**Hand-over after the customer visit: ride-on floor scrubber that can also drive itself**

The customer cleans warehouses and station halls. By day a driver rides the machine. At night it should scrub the same floors alone, with a few people still walking about. Floors are sealed concrete and tile, wet with detergent, with joints and shallow drain falls.

What they need:
- A scrubber-dryer with a 1,000 mm cleaning path. It lays water, scrubs, and picks the water up again, in bends too.
- At least 220 L of clean water, and room to take back all of it.
- At least 70 kg of brush pressure on a level floor.
- Six hours on one charge at a mean draw of 1,500 W. Their chargers are 36 V. Charging is indoors, to EN 62485-3.
- At least 6 km/h with a driver of up to 100 kg.
- When it drives alone, it must stop before it touches a person, on a wet floor.
- Cleaners change brushes and squeegee rubbers themselves, without tools.
- The squeegee will be caught on posts and door frames, and must survive that.

Limits:
- Length 2.3 m, height 1.9 m.
- Width 1.8 m in work, at its widest. With the squeegee off it must pass a 1.25 m door.
- 800 kg with batteries, without water and driver, for their goods lifts.

We expect to sell 300 a year. Price matters: this is a middle-priced machine, compared with ordinary ride-ons plus the cost of a driver. It need not be the cheapest, but nobody will pay for show. Processes and suppliers are open.

The designer's answer:

**A metre of brush between three wheels**

I start with weight. My estimate is 286 kg for batteries, tray and electrics, 145 for the frame, 95 for mouldings, 55 for the drive, 29 for rear wheels, 55 for the brush deck, 17 for the squeegee and 30 for the rest: 712 kg. With 280 kg of water and a 100 kg driver that makes 1,092 kg. At 2 % rolling resistance it takes 214 N to move.

One steered, driven wheel stands in front, with two plain wheels behind. Two driven rear wheels would also steer, but need two motors, controllers and brakes where one set does. The wheelbase is 1,084 mm, which leaves 784 mm between the 300 mm tyres for the brushes.

A single 1,000 mm disc would stretch the machine by 216 mm. The length limit leaves about 260, so the lift links and the swinging drive would get some 40 mm. Two 508 mm discs fit. Side by side they would leave a stripe, so I stagger them by 150 mm. Their centres are then 514 mm apart, the discs clear each other by 6 mm, and the tracks overlap by 16 mm.

The tanks stand side by side over the rear axle. Stacked, the full load would sit in the upper one at the start or the end of every run, at about 1.1 m instead of 0.8 m. The price is that the load moves from right to left during work. The left rear wheel then carries about 4.8 kN, which bends its 35 mm journal by 4,800 x 59 / 4,209 = 67 MPa. The recovery tank is the larger, about 280 L against 250, because everything laid must fit back in.

The batteries sit between the axles under a tip-up seat. Six 6 V, 330 Ah lead-acid blocks give 36 V and, at 80 % discharge, 9.5 kWh over 20 hours. Lithium would save weight that the limit doesn't ask me to save, at a higher price.

**Driving and steering with one wheel**

I buy a hub drive with 24:1 gearing, a spring brake and a safety encoder. At 3,000 rpm it runs at 125 rpm, or 7.1 km/h. Its rated 100 N m gives 667 N at the tyre, three times the rolling resistance; the rest covers brush and squeegee drag.

The drive hangs from a crossed roller ring whose 90 mm bore passes the cables. They twist over about half a metre above it. A 72-tooth wheel turns the unit. Servo and hand wheel each have an 18-tooth pinion, so both work at 4:1. The servo gives 95 N m at the fork. Turning the standing tyre takes about 0.6 x 3,500 N x 0.1 m / 4 = 53 N m, with 3.5 kN allowed on the wheel for a driver, empty tanks and lifted brushes.

A pinion straight on the wheel would steer against the driver's hands, so an idler goes between. The seats for ring, servo, column and idler are milled in one set-up after the 12 mm head plate is welded in; otherwise weld distortion would move three gear meshes.

A driver pulling 380 N at the 180 mm rim puts 68 N m on the column, 274 N m on the fork and 1,400 N on a steering stop. The 20 mm stop bends by 1,400 x 58 / 785 = 103 MPa.

**Pressure on the brushes**

Parallel links 225 mm long carry the deck. Through its 100 mm lift they swing almost equally below and above level, so it hardly moves fore and aft. The self-locking actuator gives 2,200 N against some 540 N of deck and lift gear, and keeps 25 mm of stroke to follow bristle wear.

Four springs press the deck down. Each is squeezed 34 mm at about 2.7 N/mm, so together they give 365 N; with 420 N of deck weight the floor sees 785 N. Each brush then needs about 392 N x 0.25 x 0.2 m = 20 N m, and its gearmotor is rated at 21. The 0.25 is a guess: it must be measured wet, and above 0.27 larger gearmotors are needed. Three magnets hold each brush and three pins turn it. A push on the rim drops it.

**Getting the water back**

The squeegee is 1,516 mm wide and swings 25° each way about a pin on the rear axle, so it stays behind the brushes in all but tight bends. Two rubber blades form a channel, and air enters only by notches in the front one. With the blades laid over, the channel at the port is 82 x 16 mm. I expect 30 L/s, half from each side, which gives 11 m/s and should carry water along.

The beam hangs on two studs in open slots. Caught on a post, it should pull free backwards. A rope from a second actuator lifts it 60 mm and hangs slack in work. The suction hose lies in a bow of about three diameters' radius in the service bay, which gives it slack for both ends of the swing.

**Making 300 a year**

Steel is laser-cut, bent, sawn and welded; at this volume stamping dies would not pay. Tanks, lid, battery surround and console are rotomoulded HDPE, which gives large hollow shapes from cheap moulds. Such parts stray by about 0.5 %, so larger metal parts screwed to them have slots, or large holes under thick washers. Beads stiffen the flat tank walls against suction of up to 17 kPa. The squeegee beam is stainless, since it lives in detergent. Motors, actuators, wheels, scanners and controllers are bought.

Assembly runs from the welded frame to rear wheels, steering, drive, deck, swing arm and vacuum motor, then tanks, electrics, batteries, seat, console and lid, with the squeegee last. The vacuum motor slides out through the rear service panel on its bracket.

**Driving alone**

Two safety scanners in the front corners, a safety edge and the stop button act through a safety relay. It drops both main contactors and the brake's coil without the main board's software. Alone, the machine runs forward only, at 0.5 m/s, and trips at 0.6. At 1 m/s, with a trip at 1.2, 0.25 s delay and 0.9 m/s², it would stop in 0.3 + 0.8 = 1.1 m, inside a 1.5 m field. But only the front wheel brakes, and that takes 992 kg x 0.9 = 893 N. Without a driver, with the brushes down and the dirty tank full, that wheel carries clearly less than 3 kN, so it would need more than 0.3 of grip on a wet floor. Soapy tile may give less. The lower speed at least halves the area per hour, but even 0.3 m/s² then stops the machine in 0.15 + 0.6 = 0.75 m. The relay keeps the 1.5 m field down to the creep, since one of 0.55 m would be too short. The field reaches as far beyond the flanks, so along walls and in aisles under 1.1 + 2 x 1.5 = 4.1 m the machine has to creep at 0.3 m/s, with its 0.3 m field. There the same grip stops it in 0.08 + 0.15 = 0.23 m, which is close and must be measured too; if the scanners' error exceeds the 0.07 m left, the creep must be slower.

**Against the brief**

- Path: met, 1,000 mm.
- Clean water: met, at least 250 L, all of which fits back. Pick-up in bends: missed in tight ones. Turning right at 0.5 m, the left brush reaches 1.25 m from the turning centre and the squeegee 1.21 m, so it must be wider or the lock limited in work. Wider bends, joints and falls: to be tested.
- Brush pressure: met on level floor, 80 kg. At the bottom of the 25 mm float it falls to about 515 N; softer springs would need more height.
- Six hours: missed by the sum, and to be tested. On paper the pack lasts 9.5 / 1.5 = 6.3 h at 1,500 W, but only if the blocks give their full 330 Ah at 42 A. Rated over 20 hours, they then give about 280: 0.8 x 280 / 42 = 5.3 h. Blocks with 42 x 6 / 0.8 = 315 Ah at 42 A must replace them; height, gas and weight (88 kg in hand) are to be worked out. That draw is an economy setting with slower brushes and only 55 kg on them. The customer must still say if that may count, below the 70 kg asked; if not, the pack must grow further. Heavy scrubbing takes about 2,900 W and lasts well under 3.3 h.
- Chargers: met, 36 V. Battery gas: 28 slots give 470 cm², and the seat has to be tipped up to plug the charger in. To be assessed against EN 62485-3.
- Speed: met, 7.1 km/h. The seat is laid out for a 100 kg driver.
- Stopping for people: to be tested at 0.5 m/s and at the creep, wet, with the dirty tank full.
- No tools: met for brushes and all blades. Twelve hand knobs in fixed threads hold the front squeegee blade and the deck's side blades, where screws would need a key. At full swing the front blade's knobs clear the rear tyre by about 20 mm; the deck's stay 3 mm inside the tanks' width.
- Snagging: to be tested, after working out the pull that frees the hand-tightened beam.
- Length: met, about 2.04 m over basket and safety edge. Height: met, 1.68 m to the beacon with the lid shut.
- Width: met, 1.61 m over both ends of the swing, and 1.11 m without the squeegee.
- Mass: met by estimate, 712 kg with the present blocks; open with the larger ones.
- Price: not costed; parts and labour at 300 a year must be added up.

Two more weak spots are mine. The lifted squeegee's knobs clear the rear skirt by 11 mm, and by about 3 mm at the end of the pitch adjustment; weld tolerance can use that up, so the skirt must be cut higher there. The unpowered servo is turned backwards whenever a driver steers, so hand effort must be tried.

Three things hold up the release:

1. Measure the wet stop at 0.5 m/s and at the creep.
2. Fit the larger blocks, which the model that follows lacks.
3. Change the squeegee or the lock, and the skirt, as said above, and settle the open points, from brush friction to hand effort.

design.py (build123d, millimetres) builds the pieces and their assembly, and ends with product, the parts list, where each made piece names the folder of its shop programs. Its other words: bodies: what moves as one, the first standing still; joins: how the copies of a body hold; joints: a tree, each at 0 in the pose drawn; stops: copies that meet at the end of a range; loops: pins that close a linkage; couples: gears, screws, belts and cables; rolls: how it runs on the floor; springs: their two ends; cables: drawn only; order: each copy with the way it comes from, and how far; show: about six seconds of the product at work; along: threaded on before the wire is fixed; seat: steadied by a rider; carries: the load of its use; yearly: how many are made in a year; spec: the ratings, loads, sizes and flows of such a product; drives: what moves each axis. Part 1 of 5:

FILE: design.py
"""Ride-on autonomous floor scrubber, 1000 mm path. y runs forward from the rear face of the black band."""
import functools
import math

from build123d import *


# ---- Tanks
HALF_WIDTH = 545
CORNER_R, CORNER_Y = 230, 223  # rear corners at the widest line, and their axis
CORNER_X = HALF_WIDTH - CORNER_R
TANK_Z, TANK_TOP = 324, 1386
WAIST = [(876, 23), (1125, 42)]  # the wall between the step and the belt
WALL_ROWS = [(TANK_Z, 7), (640, 0), (811, 4), *WAIST, (1197, 35), (1256, 40), (1341, 74), (TANK_TOP, 78)]  # height, set in from the widest line
TANK_FRONT, TANK_WALL, EDGE_R, CREASE_R = 670, 8, 12, 40  # depth for 280 litres under the FULL switch, and 250 over the EMPTY switch
SEAM_X, SEAM_GAP, PARTING_Y, TANK_ROUND = 27, 8, 400, 15
BAY_HALF, BAY_DEPTH, BAY_TOP = 135, 330, 710  # room for the vacuum motor and the squeegee actuator
LEDGE_Y = 10  # the service panel's seat
HOSE_X, HOSE_Y, GROOVE_R = 252, 8, 42
POCKET_HALF, POCKET_Z, POCKET_TOP, POCKET_Y = 74, 915, 1094, 60
MOUTH_AT, MOUTH = (235, 380), (300, 370, 80)
BEADS_Z, BEAD_FLOOR, BEAD_LEAN = range(510, 1300, 140), 36, 18  # beads across the flat walls, against 17 kPa of vacuum and 1 m of water
BEAD_FRONT, BEAD_INNER, BEAD_OUTER, BEAD_ENDS = 40, 28, 22, (108, 290)  # depth in each wall; y where they run out in the inner and the outer one
BEAD_CORES = [((-60, 62, 735), (100, TANK_FRONT, 1275)), ((CORNER_X, 240, 0), (HALF_WIDTH + 60, TANK_FRONT, TANK_TOP + 60))]  # where the parting steps back round the beads
TANK_FEET = [(180, 385), (180, 550), (305, 550), (440, 220)]
PIPE_D, PIPE_WALL, PIPE_Z, PIPE_L = 50, 3, 585, 697  # standpipes
INLET_Z, SUCTION_D, SUCTION_BEND = 666, 56, 172  # the inlet pipe ends close under the bay's roof, which leaves the suction hose room for bends of three diameters
STRETCHED_BORE = 47.5  # rubber cuffs before they are pushed on a 50 mm pipe
SUCTION_AT, VACUUM_AT = (-70, 102), (-50, 215)
ELBOW_TURN, CAGE_TURN, ELBOW_R = -20, -75, 40  # the jet leaves along the rear wall, 170 from the cage
CAGE_REACH, CAGE_RISE, CAGE_HEAD, CAGE_L, BALL_D = 70, 44, 28, 95, 56  # the ball shuts just under the inlet's lip
OUTLET_AT, OUTLET_H, STRAINER_L = (458, TANK_FRONT, 360), 9, 80  # behind a window in the bumper, with room to turn the bowl right round
LEVEL_AT = [(-390, TANK_FRONT, 1287), (270, TANK_FRONT, 365)]  # the upper one trips before the shut-off ball floats
VENT_AT = (MOUTH_AT[0], TANK_FRONT - 35, TANK_TOP)  # lets air into the solution tank, outside its seal
G_HALF, G_PITCH = 20.955, 1.814  # G1/2 pipe thread, ISO 228
INSERTS, INSERT_END = {6: (10, 16), 8: (12, 20)}, 3.5  # thread: bore and depth of its blind boss; radius at the floor
SMALL_INSERT, HEADED_INSERT, LARGE_INSERT = (6, 0), (6, 14), (8, 18)  # thread, head: behind an oversize hole the metal bears on the insert's head
INSERT_HEAD_T, INSERT_HEAD_PLAY = 2, 0.5  # a head lies flush in its recess
LOOSE_HOLE, LOOSE_SLOT = {6: 10, 8: 14}, {6: (18, 9), 8: (22, 12)}  # by thread, under thick washers: mouldings stray by 0.5 %, and by 0.3 % more in 20 K
THICK_WASHERS, END_WASHER, WASHER = {6: (6.4, 17, 3), 8: (8.4, 21, 4)}, (8.4, 24, 2), (6.4, 12, 1.6)  # DIN 7349; ISO 7093; ISO 7089

# ---- Lid and beacon
LID_Z, LID_HALF, LID_REAR, LID_FRONT_R, CROWN_R = 1393, 465, 71, 80, 5500
LID_BAND, LID_LEAN, LID_HEIGHT, LID_SLOPE, LID_ROUND, LID_WALL = 28, 20, 68, 6.3, 34, 5
RIB_COUNT, RIB_PITCH, RIB_W, RIB_L, RIB_H, RIB_MID = 7, 102, 62, 250, 6, 190
BEACON_AT, BOSS_D = (86, 450, 1542), 136
BEACON_D, BEACON_BASE, BEACON_H, BEACON_PCD, LENS_FLUTES = 90, 53, 141, 108, 30
BEACON_FLANGE, BEACON_HOLE = 4, 8  # the holes lie under washers, and take up 2 mm between the lid's inserts
NOTCH_W, NOTCH_H, NOTCH_X = 88, 26, 22
HINGE_X, HINGE_OUT, HINGE_HALF, LEAF_L = 300, 9, 40, 72
HINGE_Y, HINGE_Z, LEAF_HOLES = TANK_FRONT + HINGE_OUT, 1389.5, [(s * 25, v) for s in (-1, 1) for v in (41, 57)]

# ---- Service panel, basket, drain hoses
PANEL_W, PANEL_H, PANEL_Z, PANEL_R, PANEL_T, PANEL_RISE = 364, 420, 539, 10, 2.65, 12
PANEL_HOLE, PANEL_HOLES = 8, [(s * 163, v) for s in (-1, 1) for v in (-177, 194)]
PANEL_POCKET = (130, 98, 98)  # width, height, above the panel's middle
PAD_H, PAD_SPLAY, PAD_TILT = 8, 7, 4  # its raised pad widens and runs out downwards
BASKET_W, BASKET_D, BASKET_R, BASKET_H, BASKET_TAPER, RIM_SLOPE = 392, 232, 92, 312, 5.5, 7
BASKET_AT = (SEAM_X, -100, 814)
BASKET_COLUMNS, BASKET_ROWS, BASKET_PITCH, BASKET_EYE = 46, 12, 23, (13, 14)
BASKET_HOLES = [(SEAM_X + s * 33, z) for s in (-1, 1) for z in (998, 1050)]
HOSE_D, HOSE_ROOT, HOSE_BORE, HOSE_PITCH = 70, 60, 50, 12.5
HOSE_BEND, HOSE_BEND_Z, CUFF_Z, CUFF_TOP, FORK_Z, FORK_EAR, FORK_SHEET = 80, 252, 916, 1030, 1016, 18, 3
DRAIN_Y, CAP_H = HOSE_Y + 2 * HOSE_BEND, 24

# ---- Frame
BAND_HALF, BAND_R, BAND_Z, BAND_MID_Z, BAND_END, SKIRT_T = 538, 223, 170, 186, 300, 3
BAND_GAP, BAND_RETURN = GROOVE_R + 3, 56  # the band turns in beside each hose
EDGE_BREAK, PLATE_CHAMFER, BLUNT_R = 0.3, 0.4, 2  # sheets that a hand meets and the tumbler can't take: edges brushed, edges milled, corners
TANK_FLOOR_T, FRONT_FLOOR_T = 4, 3
WELD_NUT_HOLES = {6: 8, 8: 10.5}  # by thread, for the centring collar of a DIN 929 nut
RAIL, MEMBER, AXLE = (40, 80, 3), (40, 60, 3), (60, 60, 5)  # box tubes: width, height, wall
RAIL_X, RAIL_Y = 360, (40, 1250)
RAIL_TOP = TANK_Z - TANK_FLOOR_T
STEP_Y, NOSE_Y, UPPER_TOP, BUMPER_Z = TANK_FRONT + 10, 1800, 466, 210
FRONT_Z, UPPER_Z = UPPER_TOP + FRONT_FLOOR_T, UPPER_TOP - MEMBER[1]
LOWER_MEMBERS, UPPER_MEMBERS, POSTS_Y = (310, 595), (710, 865, 1270, 1440, 1758), (750, 1210)
WAYS_X, WAY_D = (-115, -65, 65, 115), 36  # cable ways through every cross member
LOOM_SLOT, LOOM_SLOTS_AT = (110, 70, 15), [(-125, 1195), (125, 1195), (0, 1550)]
SIDE_WINDOW, SIDE_WINDOWS_Y, TREAD_DEPTH = (160, 150, 12), (790, 1360), 125  # in the bumper: for a hand at the strainer, and for the step
GUARD_Y, GUARD_Z, GUARD_POST_Y = 1410, (40, 135), 1570  # toe guard; the scanners look out between it and the bumper
SHELF_TOP, SHELF_W = 100, 55  # the guard's flange: 1730 N, the drive's peak, bends it by 60 MPa and a post by 70
BEARER_HALF, BEARER_H = 39, 40  # under the feet of the deck actuator's bridge: 40 MPa at 2200 N
EDGE_SECTION, EDGE_Z, EDGE_LEAD_X = (20, 40), 65, 280  # safety edge
HOSE_WINDOW, HOSE_WINDOW_AT = (2 * BAY_HALF, 92, 20), (0, 64)
AXLE_Y, WHEEL_D, TYRE_X, TYRE_W = 470, 300, 405, 132
AXLE_Z, AXLE_HALF = WHEEL_D / 2, RAIL_X + RAIL[0] / 2 + 8
WHEEL_BEARING, BEARING_X, SPACER_L = (35, 72, 17), 412, 72  # 6207

# ---- Steering and traction
STEER_Y, DRIVE_W = 1554, 100
HEAD_T, HEAD_HALF, HEAD_HOLE, HEAD_PILOT, STUD_HOLE, SLEW_SEAT = 12, 160, 160, 30, 13, 3
HEAD_CLAMPS = [(s * 140, y) for s in (-1, 1) for y in (-80, 40)]  # screws of the milling fixture
SLEW = (90, 147.5, 210, 25)  # bore, rollers' circle, outside, width
SLEW_INNER_PCD, SLEW_OUTER_PCD, SLEW_HOLES, SLEW_SEAT_D = 112, 187, 12, SLEW[2] + 0.15
SLEW_Z = UPPER_Z - HEAD_T + SLEW_SEAT - SLEW[3]
MODULE, GEAR_TEETH, PINION_TEETH, BACKLASH = 3, 72, 18, 0.15
GEAR_FACE, GEAR_H, GEAR_BORE, PINION_FACE, PINION_H = 25, 30, 70, 24, 40
GEAR_Z, CENTRES = SLEW_Z - GEAR_H, MODULE * (GEAR_TEETH + PINION_TEETH) / 2
FORK_T, DRIVE_FLANGE, DRIVE_BOLTS = 12, 13, [(s * 76, t * 110) for s in (-1, 1) for t in (-1, 1)]
DRIVE_TOP, STOP_D, STOP_X, HORN_W = GEAR_Z - FORK_T, 20, 195, 28
SHAFT_D, KEY_W, KEY_L, KEY_FLOOR, KEY_ROOF = 20, 6, 20, 6.5, 12.8  # DIN 6885
HOUSING_D, HOUSING_BELOW, HOUSING_ABOVE, HOUSING_FLANGE, HOUSING_PCD, BUSH_SEAT = 36, 20, 46, (64, 8), 50, 23
PINION_Z, RECESS_D, RECESS = UPPER_Z - HOUSING_BELOW - 2 - PINION_H, 26, 7  # the recess keeps the end washer and screw clear of the fork plate
PINION_REACH, SERVO_ANGLE = 150.8, 125  # from the steering axis: the hand wheel's pinion clears the gear, and drives it through the idler
IDLER_ANGLE = math.degrees(math.asin((PINION_REACH ** 2 + CENTRES ** 2 - (MODULE * PINION_TEETH) ** 2) / (2 * PINION_REACH * CENTRES)))
IDLER_AT, SERVO_AT = [(CENTRES * math.cos(math.radians(a)), CENTRES * math.sin(math.radians(a))) for a in (IDLER_ANGLE, SERVO_ANGLE)]
IDLER_Z, IDLER_FACE, STUD_SEAT, CIRCLIP = PINION_Z + 5, 22, 4, (19, 24.2, 1.2)  # DIN 471 for a 20 mm shaft: groove, outside, thickness
SHIELD_DROP, SHIELD_T, SHIELD_HOLES = 16, 2, [(0, -84), (0, 84)]
TWIST_Z, CABLE_STAY_Z = 940, 880  # the drive's leads twist over 520 mm, by 173 degrees a metre at full lock
YOKE_L, YOKE_BORE_L = 55, 30
CROSS_Z, COLUMN_Y, COLUMN_TILT = UPPER_Z + HOUSING_ABOVE + 6 + YOKE_L, STEER_Y + PINION_REACH, 14
DASH_S, DASH_T, TOWER_PLATE_T = 620, 3, 8  # along the column from the universal joint
TOWER_S, WHEEL_S = DASH_S - 42, DASH_S + 14  # the console touches neither tower nor column, and may stray by 8
FLANGE_UNIT, UNIT_BOLTS = (60, 12, 25.5, 33.3), [(-45, 0), (45, 0)]  # UCFL 204: width; heights of flange, housing and collar
SHAFT_START = YOKE_L - YOKE_BORE_L
PINION_SHAFT_L, COLUMN_SHAFT_L, KEY_FROM_END = CROSS_Z - SHAFT_START - PINION_Z - RECESS, WHEEL_S + 45 - SHAFT_START, 15
WHEEL_KEY = COLUMN_SHAFT_L - 33
SHAFT_GROOVE = [UPPER_Z + HOUSING_ABOVE + 1.5 + w - PINION_Z - RECESS for w in (0, CIRCLIP[2] + 0.1)]  # the pinion shaft hangs on a circlip over its upper bush
TOWER_AT, TUBE_AHEAD, TOWER_FOOT = (88, 1682), 20, [(s * 36, t * 42) for s in (-1, 1) for t in (-1, 1)]
SERVO_HOLES = [(s * 32, t * 32) for s in (-1, 1) for t in (-1, 1)]

# ---- Brush deck
DECK_Y, DECK_Z, DECK_T, DECK_HALF = 1050, 90, 6, 520
BRUSH_D, BRUSH_AT, BRISTLE_H, BRUSH_H = 508, [(-246, 75), (246, -75)], 40, 60  # staggered, so that their tracks overlap
BRUSH_PCD, MOTOR_PCD, GUTTER_D, NOZZLE_AT = 90, 148, 220, [(-184, 166), (192, 21)]  # each nozzle stands over its brush's gutter
GUTTER_W, GUTTER_DEPTH, GUTTER_LIP, GUTTER_HOLE, GUTTER_PCD = 24, 10, 4, 20, 234  # the spin holds the water under the outer wall's lip, where the holes drain it
MAGNET, DRIVE_PIN, PIN_SEAT = (25, 8), (10, 30), 9.97  # three of each hold and turn a brush; a push on its rim drops it
SIDE_L, SIDE_HOLES, SIDE_HOLE_Z = 360, (-140, 0, 140), 55
GUIDES = [(s * 95, t * 95) for s in (-1, 1) for t in (-1, 1)]
LIFT_HALF, LIFT_Z, LUG_T, FLOAT_UP, FLOAT_DOWN = 140, 160, 6, 25, 25  # the float takes a change of grade of 9 %
GUIDE_BUSH = (16, 18, 6, 24, 1)  # bore, outside, length, flange, its thickness: it ends inside the yoke
SPRING_WIRE, SPRING_D, SPRING_COILS, SPRING_FREE = 2.8, 32, 8, 98  # four give 365 N, which with the deck's 420 N is 785 N on the floor
SPRING_L = LIFT_Z - DECK_Z - DECK_T
LINK, LINK_T, LINK_W, LINK_DROOP, PIN_D = 225, 8, 30, 13, 12
LINK_RUN, LINK_DROP = LINK * math.cos(math.radians(LINK_DROOP)), LINK * math.sin(math.radians(LINK_DROOP))
DECK_PINS_Z = (200, 270)
ACTUATOR_SHUT, STROKE, TAB_H, BRIDGE_T = 295, 125, 34, 10
DECK_LIFT = 100  # with new brushes; the rest of the stroke follows their wear
DECK_ROD_AT, DECK_LEAN = (0, DECK_Y + 112, LIFT_Z + LUG_T + TAB_H), 3
DECK_EYE_AT = Vector(DECK_ROD_AT) + Vector(0, 0, ACTUATOR_SHUT + DECK_LIFT).rotate(Axis.X, -DECK_LEAN)
CLIPS = {12: (9, 18.5, 1.1), 10: (8, 16, 1)}  # DIN 6799 by shaft: groove, outside, thickness

# ---- Squeegee
SWING, SWING_MAX = 6, 25
BOW_R, BOW_REAR, BLADE_T, BEAM_T, BEAM_TOP, BEAM_Z, BEAM_WALL, STRAP_T = 1525, -10, 4, 4, 75, 23, 3, 2
BOW_Y, BLADE_ARC, BEAM_ARC, STRAP_Z = BOW_REAR + BOW_R, 29.8, 28.3, (23, 62)
FRONT_R, FRONT_ARC, FRONT_WALL_T, CHANNEL_Y = 2470, 16.5, 5, 71  # the channel's front wall
FRONT_BLADE_ARC, BLADE_NOTCH = 17.8, (12, 14)  # the blades meet at their tips, so air enters by the notches alone: 30 L/s at 1.5 kPa
ROOF_Z = BEAM_Z - BEAM_WALL  # with the blades laid over the channel is 82 x 16 at the port, and the air runs at 11 m/s
FRONT_Y = CHANNEL_Y + FRONT_R
STUD_ARCS, STUD_Z, STUD_SLOT = (-18.8, -4.1, 4.1, 18.8), 38, (22, 6.5)
FRONT_SCREW_ARCS, FRONT_SCREW_Z, NOTCH_ARCS = (-15, -9, -3, 3, 9, 15), 46, (-14, -10, -6, -2, 2, 6, 10, 14)
KNOB_X, PORT_Y, PORT_H, CUFF_H = 170, 45, 40, 66
KNOB_D, KNOB_H, KNOB_ARM_H = 84, 34, 19  # they stay under the black band with the beam lifted, at any pitch
CASTOR_ARC, CASTOR_R, CASTOR_H, CASTOR_TRAIL, CASTOR_D = 16.7, 1577, 63, 22, 50  # the stem's nut lowers the beam by up to 7; 4 lays the blades over, which are drawn upright
ROLLER_ARC, ROLLER_R, ROLLER_D, ROLLER_H, POST_H = 26.4, 1510, 110, 29, 50
END_W, END_T, END_ROOT, END_BACK, END_LOW, END_TOE, END_SPLAY = 50, 6, -42, 56, -54, 10, 17
CARRIER_HALF, CHEEK_HALF = 228, 26
TRAIL_Y, TRAIL_PINS_Z = 165, (105, 165)  # the links' rear pins
PITCH_MAX, PITCH_SCREW = 3, (-48, 20)  # from the lower rear pin
HEAD_BRIDGE_AT, EAR_T, EAR_PLAY = (0, 122, 176), 8, 2  # the ears enter the head with this play; the pitch screw draws them against its left cheek
LIFT_ALONG, SPOOL_L, SPOOL_GROOVE = 90, 32, 26  # the rope lifts the upper links near their middle, where the swing moves it least
KING_Z = AXLE_Z + AXLE[1] / 2
BLOCK_Z, BLOCK_H, TAIL = KING_Z + 6.5, 50, 45
PULL_WIRE, PULL_D, PULL_COILS, PULL_FREE = 2, 16, 16, 58  # the centring spring
LIFT_EYE_AT, SQUEEGEE_LIFT, MAST_REACH, STAY_Z = (62, 252, 680), 60, 48, 476
ROD_WINDOW, ROD_WINDOW_AT = (84, 50, 12), (LIFT_EYE_AT[0] + 12, LIFT_EYE_AT[1])  # in the tank floor
ROPE_PULL = SQUEEGEE_LIFT * (LINK - LIFT_ALONG) / LINK

# ---- Exhaust and cooling air of the vacuum motor
SPOUT_TURN, SPOUT_OFFSET, SPOUT_Z, SPOUT_L = -5, 46, 30, 100  # the motor's tangential outlet
EXHAUST_D, EXHAUST_LAP, EXHAUST_LEG, EXHAUST_PIPE_L = PIPE_D + 6, 25, 16, 100
EXHAUST_Y, EXHAUST_Z, EXHAUST_END = 245, (276, 204), 430  # the hose dips under the right rail, and ends 480 from the cooling air's inlet
COOLING_HOLE, COOLING_DUCT = 76, (86, 100, 60)

# ---- Battery bay, console, electrics
HOOD_TOP, HOOD_FRONT, HOOD_R, HOOD_WALL, CORE_DRAFT = 880, 1265, 50, 5, 2
WELL_HALF, WELL_Y = 472, (722, 1098)  # the batteries' well, at the floor
LOCKER_HALF, LOCKER_Y, LOCKER_TOP = 410, 1138, 805  # the electrics' locker, at its roof
HOOD_VENT, HOOD_VENT_Y = 12, 1200  # the hollow wall breathes through the locker's roof, clear of spray and battery gas
HOOD_FIXINGS = [(s * 505, y) for s in (-1, 1) for y in (780, 1140)]
COVER_HALF, COVER_Z, COVER_T = 476, (FRONT_Z + 3, LOCKER_TOP + 16), 3
COVER_HOLES, SEAT_LEAD_AT, LEAD_HOLE = [(s * 455, z) for s in (-1, 1) for z in (510, 780)], (160, 770), 24
BATTERY, BATTERY_Y, TRAY_T, PACKING = (295, 178, 340), sum(WELL_Y) / 2, 2, 3
BATTERY_Z, POLE_X, POLE, TIE_X, HOLD_BAR, HOLD_L = FRONT_Z + TRAY_T, 105, (18, 16), BATTERY[0] / 2, (40, 20, 2), 760
SOCKET_X, SOCKET, SOCKET_HOLES, PLUG_L = -335, (76, 54, 25), [(-24, 0), (4, 0)], 60
PLUG_PLAY = 0.3  # round the plug's nose and ahead of it, so that the plug seats on its shoulder
MAIN_LEADS_AT, RISERS_AT = [(-461, BATTERY_Y + s * 18) for s in (-1, 1)], [(-400, 1230), (-400, 1190)]  # minus, plus
SEAT_Y, SEAT_PLATE_T, SEAT_BOLTS = 985, 6, [(s * 140, y) for s in (-1, 1) for y in (-150, 60)]
SEAT_Z, SEAT_TIP = HOOD_TOP + SEAT_PLATE_T, 91.5  # tipped past centre, the cushion lies on the hand wheel
GAS_SLOT, GAS_SLOTS_X, GAS_ROWS, GAS_PITCH = (170, 10), 355, 14, 24  # 470 cm2 to EN 62485-3
CONSOLE_REAR, BROW_Y, DASH_HALF = 1490, 1755, 300
CONSOLE_SIDE = [(CONSOLE_REAR, FRONT_Z), (1792, FRONT_Z), (1788, 720, 300), (BROW_Y, 880, 300), (BROW_Y, 1260), (CONSOLE_REAR, 1260)]  # y, z, radius
CONSOLE_FRONT = [(228, FRONT_Z, 0), (228, 760, 300), (DASH_HALF, 950, 300), (DASH_HALF, 1260, 0)]  # half width, z, radius
CONSOLE_WALL, CONSOLE_ROUND, TOE_ROOM = 5, 36, (78, 1600, 690)  # a niche's inner, front and upper wall
CONSOLE_FEET = [(s * 185, y) for s in (-1, 1) for y in (1636, 1720)]
HEAD_WINDOW, HEAD_WINDOW_Y = (284, 120, 10), 1680
HOLE_SAW, FOOT_HOLES = 114, [(-89, 1674), (-60, 1713), (0, 1707), (54, 1702), (86, 1699), (0, 1556)]  # for servo, column, tower and leads
DASH_OPENING, DASH, DASH_MID = (440, 200, 25), (540, 232, 30), 64
DASH_SCREWS = [(s * 245, DASH_MID + t * 85) for s in (-1, 1) for t in (-1, 1)]
STOP_AT, KEY_AT, MODE_AT, HOOT_AT, DISPLAY_AT = (190, 130), (198, 65), (198, 5), (-198, 5), (-125, 112)
SWITCHES_AT = [STOP_AT, KEY_AT, MODE_AT, HOOT_AT]
CAMERA_Z, FLANK_Y, CAMERA_DIP = 1060, 1650, 45  # each sees the floor from 0.3 to 3.7 m
SENSOR_HOLES, BRACKET_HOLES, BRACKET_T = [(-26, 0), (26, 0)], [(-22, -26), (22, -26)], 3
PEDAL_AT, PEDAL_HOLES, PEDAL_SENSOR = [(-140, 1350), (140, 1350)], (-22, 125), 50
PEDAL_FEET = [(x, y + v) for x, y in PEDAL_AT for v in PEDAL_HOLES]
SONAR_FRONT, SONAR_SIDE, SOUNDER_Y = (90, 270), (1030, 1520), 1110
SCANNER, SCANNER_OUT, SCANNER_HOLES = (106, 102, 80), 155, [(s * 36, t * 28) for s in (-1, 1) for t in (-1, 1)]  # out from the centre of each front corner; they scan 150 over the floor
BOARD_Y, BOARD_T, BOARD_HALF, BOARD_TOP, BOARD_FOOT = 1147, 6, 380, 792, 92  # the face of the electrics panel, which spreads the controller's heat
PANEL_FEET = [(s * x, BOARD_Y + BOARD_FOOT - 14) for s in (-1, 1) for x in (215, 320)]  # ahead of all units
UNITS = {"controller": (170, 130, 60), "computer": (190, 130, 60), "converter": (120, 90, 45), "contactor": (48, 70, 60), "relay": (68, 70, 60), "fuse block": (110, 70, 40), "busbar": (110, 24, 40)}  # width, height, depth
UNITS_AT = {"controller": [(-275, 570)], "computer": [(268, 570)], "converter": [(300, 735)], "contactor": [(-340, 735), (-272, 735), (-68, 735)], "relay": [(0, 735)], "fuse block": [(-170, 745)], "busbar": [(-170, 675)]}
PCB, PCB_AT, PCB_STAND = (160, 100, 1.6), (130, 735), 8
PCB_HOLES = [(x, t * 45) for x in (-75, 0, 75) for t in (-1, 1)]
PCB_PLUGS = {"J1": (62, 38), "J2": (42, 38), "J3": (-36, 38), "J4": (62, -38), "J5": (46, -38), "J6": (22, -38), "J7": (-46, -38), "J8": (-18, -38)}
VAC_SHELF, VAC_PCD, VAC_EARS, BUFFER_H = 465, 164, (30, 150, 270), 15
VAC_FEET = [(s * 60, t * 64) for s in (-1, 1) for t in (-1, 1)]

X, Y, Z = Vector(1, 0, 0), Vector(0, 1, 0), Vector(0, 0, 1)
SIDES = (-1, 1)
UP, DOWN = (Align.CENTER, Align.CENTER, Align.MIN), (Align.CENTER, Align.CENTER, Align.MAX)
CUT = Mode.SUBTRACT


# ======== Features that many pieces share

def facing(at, way):
    return Plane(Vector(at), z_dir=way).location


def ring_of(pcd, count, start=0):
    return [(pcd / 2 * math.cos(math.radians(start + 360 * k / count)), pcd / 2 * math.sin(math.radians(start + 360 * k / count))) for k in range(count)]


def shifted(points, by):
    return [(x + by[0], y + by[1]) for x, y in points]


def rod(d, z0, z1, at=((0, 0),), mode=Mode.ADD):
    with Locations(*[(x, y, z0) for x, y in at]):
        Cylinder(d / 2, z1 - z0, align=UP, mode=mode)


def slab(x0, x1, y0, y1, z0, z1, mode=Mode.ADD):
    with Locations((x0, y0, z0)):
        Box(x1 - x0, y1 - y0, z1 - z0, align=Align.MIN, mode=mode)


def drill(places, d, depth):
    """Holes that go in against each place's z."""
    with Locations(*[p * Pos(0, 0, 0.5) for p in places]):
        Cylinder(d / 2, depth + 0.5, align=DOWN, mode=CUT)


def holes(d, points):
    with Locations(*points):
        Circle(d / 2, mode=CUT)


def slots(size, points):
    """Along x."""
    with Locations(*points):
        SlotOverall(*size, mode=CUT)


def window(size, *points):
    with Locations(*points):
        RectangleRounded(*size, mode=CUT)


def outline(points, r=0):
    """A polygon with rounded corners; a third number is that corner's own radius."""
    turning = sum(a[0] * b[1] - b[0] * a[1] for a, b in zip(points, [*points[1:], points[0]]))
    with BuildSketch() as shape:
        Polygon(*[p[:2] for p in points[::1 if turning > 0 else -1]], align=None)
        for p in points:
            if radius := p[2] if len(p) > 2 else r:
                fillet(shape.vertices().sort_by_distance((*p[:2], 0))[0], radius)
    return shape.sketch


def inset(sketch, by):
    with BuildSketch() as shape:
        add(sketch)
        if by:
            offset(amount=-by)
    return shape.sketch


def bent(points, t, r):
    """Section of a bent sheet: one face follows the points, the metal lies to their left; r, or a point's third number, is the inside radius."""
    path, insides = [Vector(*p[:2]) for p in points], [(*p, r)[2] for p in points]
    ways = [(b - a).normalized() for a, b in zip(path, path[1:])]
    near, far = [], []
    for p, r, a, b in zip(path, insides, [ways[0], *ways], [*ways, ways[-1]]):
        q, turn = p + Z.cross(a + b) * (t / (1 + a.dot(b))), a.cross(b).Z
        radii = (0, 0) if abs(turn) < 1e-9 else (r + t, r) if turn > 0 else (r, r + t)
        near.append((p.X, p.Y, radii[0]))
        far.append((q.X, q.Y, radii[1]))
    return outline(near + far[::-1])


def deburred(blank, t, edge):
    """A sheet of thickness t with its cut edges broken on both faces; edge = 0 gives it as the laser leaves it."""
    if not edge:
        return blank
    with BuildPart() as sheet:
        add(blank)
        normals = {}
        for face in sheet.faces():
            for rim in face.edges():
                normals.setdefault(rim, []).append(face.normal_at(rim @ 0.5))
        chamfer([rim for rim, sides in normals.items() if sides[0].dot(sides[-1]) < 0.5 and abs(rim.length - t) > 0.01], edge)
    return sheet.part


def turned(profile):
    """A solid of revolution about z from (radius, z) points."""
    with BuildPart() as part:
        with BuildSketch(Plane.XZ):
            add(outline(profile))
        revolve(axis=Axis.Z)
    return part.part


def sleeve(bore, d, length):
    return turned([(bore / 2, 0), (d / 2, 0), (d / 2, length), (bore / 2, length)])


def pillow(x0, x1, y0, y1, z0, z1, r):
    with BuildPart() as part:
        slab(x0, x1, y0, y1, z0, z1)
        fillet(part.edges(), r)
    return part.part


def box_tube(size, length):
    """Cold-formed box tube along z."""
    w, h, wall = size
    with BuildPart() as tube:
        with BuildSketch():
            RectangleRounded(w, h, 2 * wall)
            RectangleRounded(w - 2 * wall, h - 2 * wall, wall, mode=CUT)
        extrude(amount=length)
    return tube.part


def hexagon(across, z0, z1):
    with BuildPart() as part:
        with BuildSketch(Plane.XY.offset(z0)):
            RegularPolygon(across / 2, 6, major_radius=False)
        extrude(amount=z1 - z0)
    return part.part


def keyed_bore(z0, z1):
    rod(SHAFT_D, z0, z1, mode=CUT)
    slab(0, KEY_ROOF, -KEY_W / 2, KEY_W / 2, z0, z1, CUT)


# ======== Places that holes and fasteners share

def waist_place(x, z):
    """On the tanks' rear wall between step and belt, square to it."""
    (z0, d0), (z1, d1) = WAIST
    return facing((x, CORNER_Y - CORNER_R + d0 + (d1 - d0) * (z - z0) / (z1 - z0), z), (0, z0 - z1, d1 - d0))


def on_bow(arc, radius, z):
    """About the centre of a bowed strip; -y points to the rear."""
    return Rot(0, 0, arc) * Pos(0, -radius, z)


def on_board(x, z):
    return Plane((x, BOARD_Y, z), x_dir=-X, z_dir=Y).location


def leaf_fixings(hinges, row):
    """Behind the holes of the hinges' lower (-1) or upper leaves."""
    return [hinge * facing((x, -HINGE_OUT, row * v), Y) for hinge in hinges for x, v in LEAF_HOLES]


REARWARD, FORWARD, FLIP, SIDEWAYS = Rot(90, 0, 0), Rot(-90, 0, 0), Rot(180, 0, 0), Plane.YZ.location
PANEL = Pos(0, LEDGE_Y, PANEL_Z) * REARWARD
COLUMN = Pos(0, COLUMN_Y, CROSS_Z) * Rot(COLUMN_TILT, 0, 0)
DASH_PLACE = COLUMN * Pos(0, 0, DASH_S)
TOWER, TOWER_TOP = Pos(*TOWER_AT) * Pos(0, TUBE_AHEAD, UPPER_Z + TOWER_PLATE_T) * Rot(COLUMN_TILT, 0, 0), COLUMN * Pos(0, 0, TOWER_S)
TOWER_ROOT = (TOWER_TOP.inverse() * TOWER).position
TOWER_L = -TOWER_ROOT.Z - TOWER_PLATE_T
TANK_FIXINGS = [Pos(s * x, y, TANK_Z) * FLIP for s in SIDES for x, y in TANK_FEET]
PANEL_FIXINGS = [PANEL * Pos(*p) for p in PANEL_HOLES]
BASKET_FIXINGS = [waist_place(*p) for p in BASKET_HOLES]
LID_HINGES = [Pos(s * HINGE_X, HINGE_Y, HINGE_Z) for s in SIDES]
LID_LEAD = facing((BEACON_AT[0], TANK_FRONT, LID_Z + 20), Y)
BEACON_FIXINGS = [Pos(*BEACON_AT) * Pos(*p) for p in ring_of(BEACON_PCD, 3, -90)]
HOOD_FEET = [Pos(*p, FRONT_Z) * FLIP for p in HOOD_FIXINGS]
COVER_FIXINGS = [facing((x, HOOD_FRONT, z), Y) for x, z in COVER_HOLES]
SEAT_HINGES = [Pos(s * HINGE_X, HOOD_FRONT + HINGE_OUT, SEAT_Z + HINGE_OUT) for s in SIDES]
SEAT_FLAPS = [place * REARWARD for place in SEAT_HINGES]
CONSOLE_FIXINGS = [Pos(*p, FRONT_Z) * FLIP for p in CONSOLE_FEET]
DASH_FIXINGS = [DASH_PLACE * Pos(*p) for p in DASH_SCREWS]
CAMERA_WALLS = [Plane((x, y, CAMERA_Z), Z.cross(out), out).location for x, y, out in ((0, BROW_Y, Y), (-DASH_HALF, FLANK_Y, -X), (DASH_HALF, FLANK_Y, X))]
SENSOR_FIXINGS = [wall * Pos(*p) for wall in CAMERA_WALLS for p in BRACKET_HOLES]
SCANNERS = [Pos(s * (BAND_HALF - BAND_R), NOSE_Y - BAND_R, SHELF_TOP) * Rot(0, 0, -s * 45) * Pos(0, SCANNER_OUT) for s in SIDES]
SCANNER_FIXINGS = [scanner * Pos(*p, -LUG_T) * FLIP for scanner in SCANNERS for p in SCANNER_HOLES]
VACUUM, SPOUT = Pos(*VACUUM_AT, VAC_SHELF + BUFFER_H), Rot(0, 0, SPOUT_TURN) * Plane((0, -SPOUT_OFFSET, SPOUT_Z), Z, X).location
EXHAUST_ELBOW = VACUUM * SPOUT * Pos(0, 0, SPOUT_L)
EXHAUST_TOP = (EXHAUST_ELBOW * Pos(-ELBOW_R, 0, EXHAUST_LEG + ELBOW_R)).position
EXHAUST_AT, EXHAUST_FOOT = (EXHAUST_TOP.X, EXHAUST_TOP.Y), EXHAUST_TOP - Z * EXHAUST_PIPE_L
FORK_FIXINGS = [facing((s * HOSE_X, POCKET_Y, FORK_Z + FORK_EAR), -Y) for s in SIDES]
TANK_INSERTS = {s: {kind: [p for p in places if (p.position.X - SEAM_X) * s > 0] for kind, places in ((SMALL_INSERT, PANEL_FIXINGS + BASKET_FIXINGS + leaf_fixings(LID_HINGES, -1) + FORK_FIXINGS), (LARGE_INSERT, TANK_FIXINGS))} for s in SIDES}
LID_INSERTS = {SMALL_INSERT: leaf_fixings(LID_HINGES, 1) + BEACON_FIXINGS}
HOOD_INSERTS = {SMALL_INSERT: leaf_fixings(SEAT_HINGES, -1), HEADED_INSERT: COVER_FIXINGS, LARGE_INSERT: HOOD_FEET}
CONSOLE_INSERTS = {SMALL_INSERT: SENSOR_FIXINGS, HEADED_INSERT: DASH_FIXINGS, LARGE_INSERT: CONSOLE_FIXINGS}


# ======== Mouldings: each form is the outside at t = 0, and the room inside a wall of t

def wall_section(rows, radius, t):
    """Half of an upright section through a corner of that radius."""
    right = [(radius - d, z, CREASE_R if 0 < k < len(rows) - 1 else TANK_ROUND) for k, (z, d) in enumerate(rows)]
    with BuildSketch() as section:
        add(inset(outline([(-radius, rows[0][0]), *right, (-radius, rows[-1][0])]), t))
        split(bisect_by=Plane.YZ)
    return section.sketch


def insert_seats(inserts, t):
    """The wall closes over each core pin as a blind boss; the inserts are pressed in hot instead of being moulded in"""
    for (size, head), places in inserts.items():
        r, length, recess = INSERTS[size][0] / 2 + 1.025 * t, INSERTS[size][1] + 1.025 * t, (head + INSERT_HEAD_PLAY) / 2
        mouth = [(r, -INSERT_HEAD_T - 0.9 * t), (recess + t, -INSERT_HEAD_T - 0.5 * t), (recess + t, 1)] if head else [(r, -1.1 * t), (r + 1.2 * t, 1)]
        seat = turned([(0, -length), (r, -length, INSERT_END + t), *mouth, (0, 1)])
        with Locations(*places):
            add(seat, mode=CUT)


def bead(inner, z, t):
    """Runs along the inner wall, across the front and back along the outer wall; it runs out ahead of the rear corners"""
    (z0, d0), (z1, d1) = next(rows for rows in zip(WALL_ROWS, WALL_ROWS[1:]) if rows[1][0] > z)
    x0, x1, y = inner + BEAD_INNER, HALF_WIDTH - round(d0 + (d1 - d0) * (z - z0) / (z1 - z0)) - BEAD_OUTER, TANK_FRONT - BEAD_FRONT
    reach, out = 70, 56
    mouth = BEAD_FLOOR / 2 + reach * math.tan(math.radians(BEAD_LEAN))
    with BuildPart() as groove:
        with BuildLine(Plane.XY.offset(z)) as path:
            FilletPolyline((x0 - out, BEAD_ENDS[0] - out), (x0, BEAD_ENDS[0]), (x0, PARTING_Y), radius=reach + 20)
            FilletPolyline((x0, PARTING_Y), (x0, y), (x1, y), (x1, PARTING_Y), radius=24)
            FilletPolyline((x1, PARTING_Y), (x1, BEAD_ENDS[1]), (x1 + out, BEAD_ENDS[1] - out), radius=reach + 20)
        with BuildSketch(Plane((x0 - out, BEAD_ENDS[0] - out, z), Y - X, X + Y)):
            add(inset(outline([(0, -BEAD_FLOOR / 2, 10), (reach, -mouth), (reach, mouth), (0, BEAD_FLOOR / 2, 10)]), -t))
        sweep(path=path.wire())
    return groove.part


def hose_pocket(t):
    with BuildPart() as pocket:
        with BuildSketch(Plane.XZ.offset(-POCKET_Y - t)):
            half = [(GROOVE_R - 14, POCKET_Z), (POCKET_HALF, POCKET_Z + 26), (POCKET_HALF, POCKET_TOP)]
            add(inset(outline([(HOSE_X + x, z) for x, z in half] + [(HOSE_X - x, z) for x, z in half[::-1]], 28), -t))
        extrude(amount=120)
        fillet(pocket.faces().sort_by(Axis.Y)[-1].edges(), 10 + t)
    return pocket.part


@functools.cache
def tank_form(side, t=0):
    """Powder gathers in the inside corners, which come out a little rounder than the wall alone would leave them."""
    inner, front, edge = side * SEAM_X + SEAM_GAP / 2, TANK_FRONT - t, TANK_ROUND - 1 - 0.95 * t
    section, corner = wall_section(WALL_ROWS, CORNER_R, t), (CORNER_X, CORNER_Y, 0)
    with BuildPart() as form:
        revolve(Plane(corner, X, -Y) * section, Axis(corner, -Z), 90)
        extrude(Plane(corner, X, -Y) * section, front - CORNER_Y, dir=Y)
        extrude(Plane(corner, -Y, -X) * section, CORNER_X - inner - t, dir=-X)
        slab(inner + t, CORNER_X, CORNER_Y, front, TANK_Z + t, TANK_TOP - t)
        fillet([e for e in form.edges() if e.bounding_box().max.X < inner + t + 0.1 or e.bounding_box().min.Y > front - 0.1], edge)
        with BuildSketch(Plane.XY.offset(TANK_Z - 10)):  # the drain hose's groove
            with Locations((HOSE_X, HOSE_Y - 50)):
                SlotCenterToCenter(100, 2 * (GROOVE_R + t), rotation=90)
        extrude(amount=FORK_Z - TANK_Z, mode=CUT)
        fillet(form.edges(Select.NEW), edge)
        add(hose_pocket(t), mode=CUT)
        fillet(form.edges(Select.NEW), edge - 1)
        add(pillow(-100, PANEL_W / 2 + 4 + t, -60, LEDGE_Y + t, TANK_Z - 50, PANEL_Z + PANEL_H / 2 + 4 + t, 4 + t), mode=CUT)
        fillet(form.edges(Select.NEW), 3.1 if t else 5)
        add(pillow(-100, BAY_HALF + t, -60, BAY_DEPTH + t, TANK_Z - 50, BAY_TOP + t, 12 + t), mode=CUT)
        fillet(form.edges(Select.NEW), edge - 1)
        add([bead(inner, z, t) for z in BEADS_Z], mode=CUT)
        fillet(form.edges(Select.NEW), edge - 1.5 - t / 20)
        if side < 0:
            mirror(about=Plane.YZ, mode=Mode.REPLACE)
        insert_seats(TANK_INSERTS[side], t)
    return form.part


def tank(side):
    with BuildPart() as shell:
        add(tank_form(side))
        add(tank_form(side, TANK_WALL), mode=CUT)
        with BuildSketch(Plane.XY.offset(TANK_TOP)):
            with Locations((side * MOUTH_AT[0], MOUTH_AT[1])):
                RectangleRounded(*MOUTH)
        extrude(amount=TANK_WALL + 1, both=True, mode=CUT)
        for d, places in tank_holes(side):
            drill(places, d, TANK_WALL + 1)
    return shell.part


def tank_holes(side):
    ports = [(PIPE_D, [Pos(*p, BAY_TOP) * FLIP for p in (SUCTION_AT, VACUUM_AT)])] if side < 0 else [(30, [facing(OUTLET_AT, Y)]), (8, [Pos(*VENT_AT)])]
    return [(HOSE_BORE, [Pos(side * HOSE_X, DRAIN_Y, TANK_Z) * FLIP]), (30, [facing(LEVEL_AT[side > 0], Y)]), *ports]


def make_recovery_tank():
    return tank(-1)


def make_solution_tank():
    return tank(1)


def mound(w, length, r, height, lean, edge, t):
    """A raised pad on z = 0 with leaning sides, shrunk by t; it runs on 6 below."""
    grow = (6 + max(t, 0)) * math.tan(math.radians(lean)) - t / math.cos(math.radians(lean))
    with BuildPart() as pad:
        with BuildSketch(Plane.XY.offset(-6 - max(t, 0))):
            RectangleRounded(w + 2 * grow, length + 2 * grow, r + grow)
        extrude(amount=height + 6 + max(t, 0) - t, taper=lean)
        fillet(pad.faces().sort_by(Axis.Z)[-1].edges(), edge - t)
    return pad.part


def hinge_pad(t):
    """Carries the lid's upright band on up behind a hinge"""
    flare = 38
    shrink = t * math.tan(math.radians(45 - flare / 2))
    with BuildPart() as pad:
        with BuildSketch(Plane.XZ.offset(t - TANK_FRONT)):
            with Locations((0, HINGE_Z)):
                RectangleRounded(2 * (HINGE_HALF + 6 - shrink), 2 * (LEAF_L + 3 - shrink), EDGE_R - shrink)
        extrude(amount=28, taper=-flare)
        split(bisect_by=Plane.XY.offset(LID_Z + LID_BAND - 8))
    return pad.part


@functools.cache
def lid_form(t=0):
    rear_r, lean = LID_HALF - CORNER_X, math.radians(LID_LEAN)
    plan = inset(outline([(-LID_HALF, LID_REAR, rear_r), (LID_HALF, LID_REAR, rear_r), (LID_HALF, TANK_FRONT), (-LID_HALF, TANK_FRONT)], LID_FRONT_R), t)
    crown = Pos(0, LID_REAR, LID_Z + LID_HEIGHT) * Rot(LID_SLOPE, 0, 0) * Pos(0, 0, -CROWN_R)
    with BuildPart() as form:
        extrude(Plane.XY.offset(LID_Z + t) * plan, LID_BAND - t - t * math.tan(lean / 2))
        extrude(form.faces().sort_by(Axis.Z)[-1], 110, taper=LID_LEAN)
        with Locations(crown * FORWARD):
            Cylinder(CROWN_R - t, 2 * TANK_FRONT, mode=Mode.INTERSECT)
        fillet(form.faces().filter_by(GeomType.CYLINDER).sort_by(SortBy.AREA)[-1].edges(), LID_ROUND - t)
        fillet(form.faces().sort_by(Axis.Z)[0].edges(), EDGE_R - t)
        with Locations(*[crown * Rot(0, (k - RIB_COUNT // 2) * math.degrees(RIB_PITCH / CROWN_R), 0) * Pos(0, RIB_MID, CROWN_R) for k in range(RIB_COUNT)]):
            add(mound(RIB_W, RIB_L, 20, RIB_H, 52, 9, t))
        top = BOSS_D / 2 - t * math.tan(math.radians(22.5))
        add(Pos(*BEACON_AT) * turned([(0, -54 - t), (top + 50, -54 - t), (top + 14, -14 - t, 60 + t), (top, -t, 14 - t), (0, -t)]))
        add(pillow(NOTCH_X - NOTCH_W / 2 - t, NOTCH_X + NOTCH_W / 2 + t, 0, LID_REAR + 34 + t, LID_Z - 40, LID_Z + NOTCH_H + t, 12 + t), mode=CUT)
        with Locations(*[(s * HINGE_X, 0) for s in SIDES]):
            add(hinge_pad(t))
        with Locations(*[(s * MOUTH_AT[0], MOUTH_AT[1] + y, LID_Z) for s in SIDES for y in (-100, 0, 100)]):  # beads against the vacuum
            add(mound(250, 44, 20, 20, BEAD_LEAN, 8, -t), mode=CUT)
        fillet(form.edges(Select.NEW), 7 - t)
        insert_seats(LID_INSERTS, t)
    return form.part


LID_HOLES = [(14, [Pos(*BEACON_AT), LID_LEAD])]


def make_lid():
    with BuildPart() as lid:
        add(lid_form())
        add(lid_form(LID_WALL), mode=CUT)
        for d, places in LID_HOLES:
            drill(places, d, LID_WALL + 1)
    return lid.part


@functools.cache
def hood_form(t=0):
    """A double-walled ring round the batteries that carries on the tanks' step; a closed partition parts them from the electrics' locker"""
    rows = [(FRONT_Z, 7), *WALL_ROWS[1:3], (HOOD_TOP, 24)]
    half = [(HALF_WIDTH - d, z, 2 * CREASE_R * (FRONT_Z < z < HOOD_TOP)) for z, d in rows]
    with BuildPart() as locker:
        with BuildSketch(Plane.XY.offset(LOCKER_TOP + t)):
            with Locations((0, HOOD_FRONT)):
                RectangleRounded(2 * (LOCKER_HALF + t), 2 * (HOOD_FRONT - LOCKER_Y + t), 14 + t)
        extrude(amount=FRONT_Z - LOCKER_TOP - 10, taper=-CORE_DRAFT)
        fillet(locker.faces().sort_by(Axis.Z)[-1].edges(), 8 + t)
    with BuildPart() as form:
        with BuildSketch(Plane.XZ.offset(t - HOOD_FRONT)):
            add(inset(outline(half + [(-x, z, r) for x, z, r in half[::-1]]), t))
        extrude(amount=HOOD_FRONT - STEP_Y - 2 * t)
        fillet(form.faces().sort_by(Axis.Y)[-1].edges().filter_by(Axis.X, reverse=True), HOOD_R - t)
        fillet(form.faces().filter_by(Plane.XY).edges() + form.faces().sort_by(Axis.Y)[0].edges(), EDGE_R - 1 - t)
        with BuildSketch(Plane.XY.offset(FRONT_Z - 1)):
            with Locations((0, BATTERY_Y)):
                RectangleRounded(2 * (WELL_HALF + t), WELL_Y[1] - WELL_Y[0] + 2 * t, 25 + t)
        extrude(amount=HOOD_TOP - FRONT_Z + 10, taper=-CORE_DRAFT, mode=CUT)
        fillet(form.edges(Select.NEW), EDGE_R - 1 - t)
        add(locker.part, mode=CUT)
        fillet(form.edges(Select.NEW), EDGE_R - 2 - t)
        insert_seats(HOOD_INSERTS, t)
    return form.part


HOOD_HOLES = [(HOOD_VENT, [Pos(0, HOOD_VENT_Y, LOCKER_TOP) * FLIP])]


def make_battery_surround():
    with BuildPart() as hood:
        add(hood_form())
        add(hood_form(HOOD_WALL), mode=CUT)
        for d, places in HOOD_HOLES:
            drill(places, d, HOOD_WALL + 1)
    return hood.part


@functools.cache
def console_form(t=0):
    """A niche for each of the driver's feet, and a flare to the dash"""
    with BuildPart() as form:
        with BuildSketch(Plane.YZ):
            add(inset(outline(CONSOLE_SIDE), t))
        extrude(amount=HALF_WIDTH, both=True)
        with BuildSketch(Plane.XZ):
            add(inset(outline(CONSOLE_FRONT + [(-x, z, r) for x, z, r in CONSOLE_FRONT[::-1]]), t))
        extrude(amount=-NOSE_Y, mode=Mode.INTERSECT)
        fillet([e for e in form.edges() if e.bounding_box().size.Z > 1], CONSOLE_ROUND - t)
        split(bisect_by=Plane(DASH_PLACE).offset(-t), keep=Keep.BOTTOM)
        fillet(form.faces().filter_by(Plane(DASH_PLACE)).edges(), 14 - t)
        x, y, z = TOE_ROOM
        add([pillow(*sorted((s * (x - t), s * HALF_WIDTH)), HOOD_FRONT, y + t, 0, z + t, 50 + t) for s in SIDES], mode=CUT)
        fillet(form.edges(Select.NEW), 16 - t)
        fillet(form.faces().sort_by(Axis.Z)[0].edges(), EDGE_R - 1 - t)
        insert_seats(CONSOLE_INSERTS, t)
    return form.part


CAMERA_LEADS = [wall * Pos(0, 42) for wall in CAMERA_WALLS]
CONSOLE_HOLES = [(16, CAMERA_LEADS), (HOLE_SAW, [Pos(*p, FRONT_Z) * FLIP for p in FOOT_HOLES])]


def make_console():
    with BuildPart() as console:
        add(console_form())
        add(console_form(CONSOLE_WALL), mode=CUT)
        with BuildSketch(DASH_PLACE * Pos(0, DASH_MID)):
            RectangleRounded(*DASH_OPENING)
        extrude(amount=CONSOLE_WALL + 1, both=True, mode=CUT)
        for d, places in CONSOLE_HOLES:
            drill(places, d, CONSOLE_WALL + 1)
    return console.part

def panel_pad(t):
    """Sides at 45 degrees, grown by t; it runs on 6 below z = 0."""
    grow, splay = 6 + t * math.sqrt(2), math.radians(PAD_SPLAY)
    x, y = PANEL_POCKET[0] / 2 + grow / math.cos(splay), PANEL_POCKET[1] / 2 + grow
    with BuildPart() as pad:
        with BuildSketch(Plane.XY.offset(-6)) as plan:
            Trapezoid(2 * (x + y * math.tan(splay)), 2 * y, 90 - PAD_SPLAY)
            fillet(plan.vertices(), 26 + grow)
        extrude(amount=6 + PAD_H + t, taper=45)
        fillet(pad.faces().sort_by(Axis.Z)[-1].edges(), 5 + t)
    return pad.part


def panel_form(t=0):
    """The service panel's inside at t = 0, and its outside at t = PANEL_T."""
    w, h, x = PANEL_W / 2 - 6, PANEL_H / 2 - 6, PANEL_HOLES[-1][0] - 20
    low, high = PANEL_HOLES[0][1] + 30, PANEL_HOLES[1][1] - 20
    half = [(x, -h), (x, low), (w, low), (w, high), (x, high), (x, h)]
    pad = Pos(0, PANEL_POCKET[2], PANEL_RISE) * Rot(PAD_TILT, 0, 0)
    with BuildPart() as form:
        with BuildSketch():
            add(inset(outline(half + [(-u, v) for u, v in half[::-1]], 10), -t / math.cos(math.radians(8))))
        extrude(amount=PANEL_RISE + t)
        draft(form.faces().filter_by(Plane.XY, reverse=True), Plane.XY, 8)
        fillet(form.faces().sort_by(Axis.Z)[-1].edges(), 3 + t)
        add(pad * panel_pad(t))
        fillet(form.edges(Select.NEW), 7 - t)
        with Locations(pad * Pos(0, -4, PAD_H) * FLIP):
            add(mound(72, 56, 14, 5, 45, 4, t), mode=CUT)
        slab(-w - 40, w + 40, -h - 40, h + 40, -20, t)
    return form.part


def make_service_panel():
    with BuildPart() as panel:
        with BuildSketch():
            RectangleRounded(PANEL_W, PANEL_H, PANEL_R)
            holes(PANEL_HOLE, PANEL_HOLES)
        extrude(amount=4 * PANEL_RISE)
        add(panel_form(PANEL_T), mode=Mode.INTERSECT)
        add(panel_form(), mode=CUT)
    return panel.part


# ======== Fittings of the tanks

def basket_form(t):
    shrink = BASKET_H * math.tan(math.radians(BASKET_TAPER)) + t
    with BuildPart() as form:
        with BuildSketch(Plane.XY.offset(t)):
            RectangleRounded(BASKET_W - 2 * shrink, BASKET_D - 2 * shrink, BASKET_R - shrink)
        extrude(amount=BASKET_H + 30, taper=-BASKET_TAPER)
        fillet(form.faces().sort_by(Axis.Z)[0].edges(), 16 - t)
    return form.part


def make_basket():
    eyes, strands, slope, brim = [], [], math.tan(math.radians(BASKET_TAPER)), Plane(Pos(0, 0, BASKET_H) * Rot(RIM_SLOPE, 0, 0))
    fixings = [Pos(*BASKET_AT).inverse() * p for p in BASKET_FIXINGS]
    pad = Plane(sum((p.position for p in fixings), Vector()) / 4, X, fixings[0].z_axis.direction)
    with BuildSketch() as rim:
        RectangleRounded(BASKET_W, BASKET_D, BASKET_R)
    wire = rim.sketch.wire()
    start = wire.param_at_point((0, -BASKET_D / 2, 0))
    for column in range(BASKET_COLUMNS):
        u = (start + column / BASKET_COLUMNS) % 1
        out = (wire % u).cross(Z)
        out *= math.copysign(1, out.dot(wire @ u))
        for row in range(BASKET_ROWS):
            z = 26 + row * BASKET_PITCH * (1 + (wire @ u).Y * math.tan(math.radians(RIM_SLOPE)) / BASKET_H)
            at = wire @ u - out * ((BASKET_H - z) * slope) + Z * z
            if at.Y < 0 or abs(at.X) > 56 or abs(z - pad.origin.Z) > 52:
                eyes.append(Plane(at, Z.cross(out), out).location)
                if (row + column) % 2 and row < BASKET_ROWS - 1:
                    strands.append(eyes[-1] * Pos(BASKET_PITCH / 2, BASKET_PITCH / 2))
    with BuildPart() as strand:  # raised where it passes over the next in the weave
        with BuildSketch(Plane.XZ):
            Polygon((-15, -1.5), (15, -1.5), (6, 3), (-6, 3), align=None)
        extrude(amount=3.5, both=True)
    with BuildPart() as basket:
        add(basket_form(0))
        split(bisect_by=brim, keep=Keep.BOTTOM)
        with BuildPart() as roll:
            with BuildSketch(brim.offset(-12)):
                RectangleRounded(BASKET_W + 14, BASKET_D + 16, BASKET_R + 7)
            extrude(amount=14)
            fillet(roll.edges().filter_by(brim), 4)
        with BuildSketch(brim.offset(-24)):  # band under the rim
            RectangleRounded(BASKET_W + 6, BASKET_D + 10, BASKET_R + 3)
        extrude(amount=14)
        with BuildSketch(pad):  # mounting pad
            RectangleRounded(96, 86, 8)
        extrude(amount=24)
        add(basket_form(4), mode=CUT)
        with Locations(*eyes, *[Pos(x * BASKET_PITCH, y * 2 * BASKET_PITCH) for x in range(-5, 6) for y in (-1, 0, 1)]):
            Box(*BASKET_EYE, 16, mode=CUT)
        with Locations(*fixings):
            rod(6.6, 0, 30, mode=CUT)
            rod(14, 15, 30, mode=CUT)
        with Locations(*strands):
            add(strand.part)
    return basket.part


def make_drain_hose():
    """Corrugated hose with a cuff at each end; the origin is where the upright leg meets the bend."""
    crest, root, bore = HOSE_D / 2, HOSE_ROOT / 2, HOSE_BORE / 2
    cuff, top = CUFF_Z - HOSE_BEND_Z, CUFF_TOP - HOSE_BEND_Z
    rib = [(root, -4.5), (crest, -2), (crest, 2), (root, 4.5)]
    ribs = [(r, z + (k + 0.5) * HOSE_PITCH) for k in range(int(cuff / HOSE_PITCH)) for r, z in rib]
    with BuildPart() as hose:
        seams = [(crest - 1, cuff + 52), (crest + 1, cuff + 54), (crest, cuff + 56), (crest, top - 9), (crest - 1, top - 8), (crest, top - 7)]
        add(turned([(bore, 0), (root, 0), *ribs, (crest - 1, cuff), *seams, (crest, top), (bore, top)]))
        with BuildSketch():
            Circle(root)
            Circle(bore, mode=CUT)
        revolve(axis=Axis((0, HOSE_BEND, 0), X), revolution_arc=180)
        with Locations(*[Pos(0, HOSE_BEND) * Rot(6 + 12 * k, 0, 0) * Pos(0, -HOSE_BEND) for k in range(15)]):
            add(turned([(root - 2, -4.5), *rib[1:3], (root - 2, 4.5)]))
        add(Pos(0, 2 * HOSE_BEND) * sleeve(STRETCHED_BORE, HOSE_ROOT, 58))
    return hose.part


def make_drain_cap():
    """Rubber plug, 2 over the cuff's bore, with a boss for its tether's screw."""
    plug = HOSE_BORE / 2
    boss = [(9, 21), (8, CAP_H), (1.5, CAP_H), (1.5, CAP_H - 11), (0, CAP_H - 11), (0, 8), (6, 8), (7, 14)]
    return turned([(plug - 6, -20), (plug - 1.5, -20), (plug + 1, -16), (plug + 1, 0), (38, 0, 1), (38, 9, 1), (35, 10), (35, 19, 3), *boss, (plug - 7, 14, 3)])


def make_hose_fork():
    """Holds the hose's cuff; the origin is on the hose's axis."""
    back = POCKET_Y - HOSE_Y
    with BuildPart() as fork:
        with BuildSketch(Plane.YZ):
            add(bent([(40, 0), (back, 0), (back, FORK_EAR + 10)], FORK_SHEET, 3))
        extrude(amount=30, both=True)
        with BuildSketch():
            add(outline([(-66, -20), (66, -20), (66, -8), (46, 0), (36, 44), (-36, 44), (-46, 0), (-66, -8)], 4))
            Circle(HOSE_D / 2, mode=CUT)
        extrude(amount=FORK_SHEET)
        drill([facing((0, back, FORK_EAR), Y)], 6.6, FORK_SHEET)
    return fork.part


def make_drain_spigot():
    """Spin-welded into the tank's floor; z points into the tank"""
    r = HOSE_BORE / 2
    return turned([(20, -62), (r - 1, -62), (r, -61), (r, -6), (34, -6), (34, 0), (r, 0), (r, TANK_WALL - 1), (r - 1, TANK_WALL), (20, TANK_WALL)])


def make_outlet_boss():
    """Spin-welded boss, tapped G1/2"""
    return turned([(G_HALF / 2, -TANK_WALL), (14, -TANK_WALL), (15, 1 - TANK_WALL), (15, 0), (22, 0), (22, OUTLET_H - 1), (21, OUTLET_H), (G_HALF / 2, OUTLET_H)])


def make_inlet_pipe():
    return sleeve(PIPE_D - 2 * PIPE_WALL, PIPE_D, PIPE_Z + PIPE_L - INLET_Z)


def make_standpipe():
    return sleeve(PIPE_D - 2 * PIPE_WALL, PIPE_D, PIPE_L)


def make_hose_clamp(d):
    with BuildPart() as clamp:
        add(sleeve(d, d + 1.6, 12))
        slab(-12, 12, d / 2 + 0.2, d / 2 + 10, 0, 12)
    return clamp.part


def make_inlet_elbow():
    """Throws the dirty water along the rear wall into the far corner, where it runs down"""
    with BuildPart() as elbow:
        with BuildSketch():
            Circle(PIPE_D / 2 + 3)
            Circle(PIPE_D / 2 - PIPE_WALL, mode=CUT)
        revolve(axis=Axis((-ELBOW_R, 0, 0), -Y), revolution_arc=90)
        add(Pos(0, 0, -25) * sleeve(STRETCHED_BORE, PIPE_D + 6, 25))
    return elbow.part


def make_float_cage():
    """Shut-off on the vacuum standpipe: air enters through the screen in the cage's slots, and the ball rises against the seat at z = 0"""
    bore, seat = PIPE_D - 2 * PIPE_WALL, [(-CAGE_REACH, 0)]
    with BuildPart() as cage:
        for wall, mode in ((0, Mode.ADD), (2, CUT)):
            with BuildSketch(Plane.XY.offset(wall)):
                with Locations((-CAGE_REACH / 2, 0)):
                    SlotCenterToCenter(CAGE_REACH, 70 - 2 * wall)
            extrude(amount=CAGE_HEAD - 2 * wall, mode=mode)
        rod(PIPE_D + 6, -CAGE_RISE - 20, 0)
        rod(PIPE_D - 0.18, -CAGE_RISE - 20, -CAGE_RISE, mode=CUT)
        rod(BALL_D + 10, -CAGE_L, 0, seat)
        rod(BALL_D + 4, 3 - CAGE_L, 0, seat, CUT)
        rod(bore, -CAGE_RISE, 2, [(0, 0), *seat], CUT)
        with Locations(*[Pos(-CAGE_REACH, 0, -42) * Rot(0, 0, a) for a in (30, 90, 150)]):
            Box(70, 22, 76, mode=CUT)
    return cage.part


def make_float_ball():
    with BuildPart() as ball:
        Sphere(BALL_D / 2)
    return ball.part


def make_mouth_seal():
    """Edge seal pushed into the tank's mouth; the lid squeezes its hollow bulb by a third. Drawn solid"""
    w, length, r = MOUTH
    with BuildPart() as seal:
        for grow, z0, z1 in ((12, 0, LID_Z - TANK_TOP + 3.5), (0.5, -TANK_WALL, 0)):
            with BuildSketch(Plane.XY.offset(z0)):
                RectangleRounded(w + 2 * grow, length + 2 * grow, r + grow)
                RectangleRounded(w - 8, length - 8, r - 4, mode=CUT)
            extrude(amount=z1 - z0)
    return seal.part
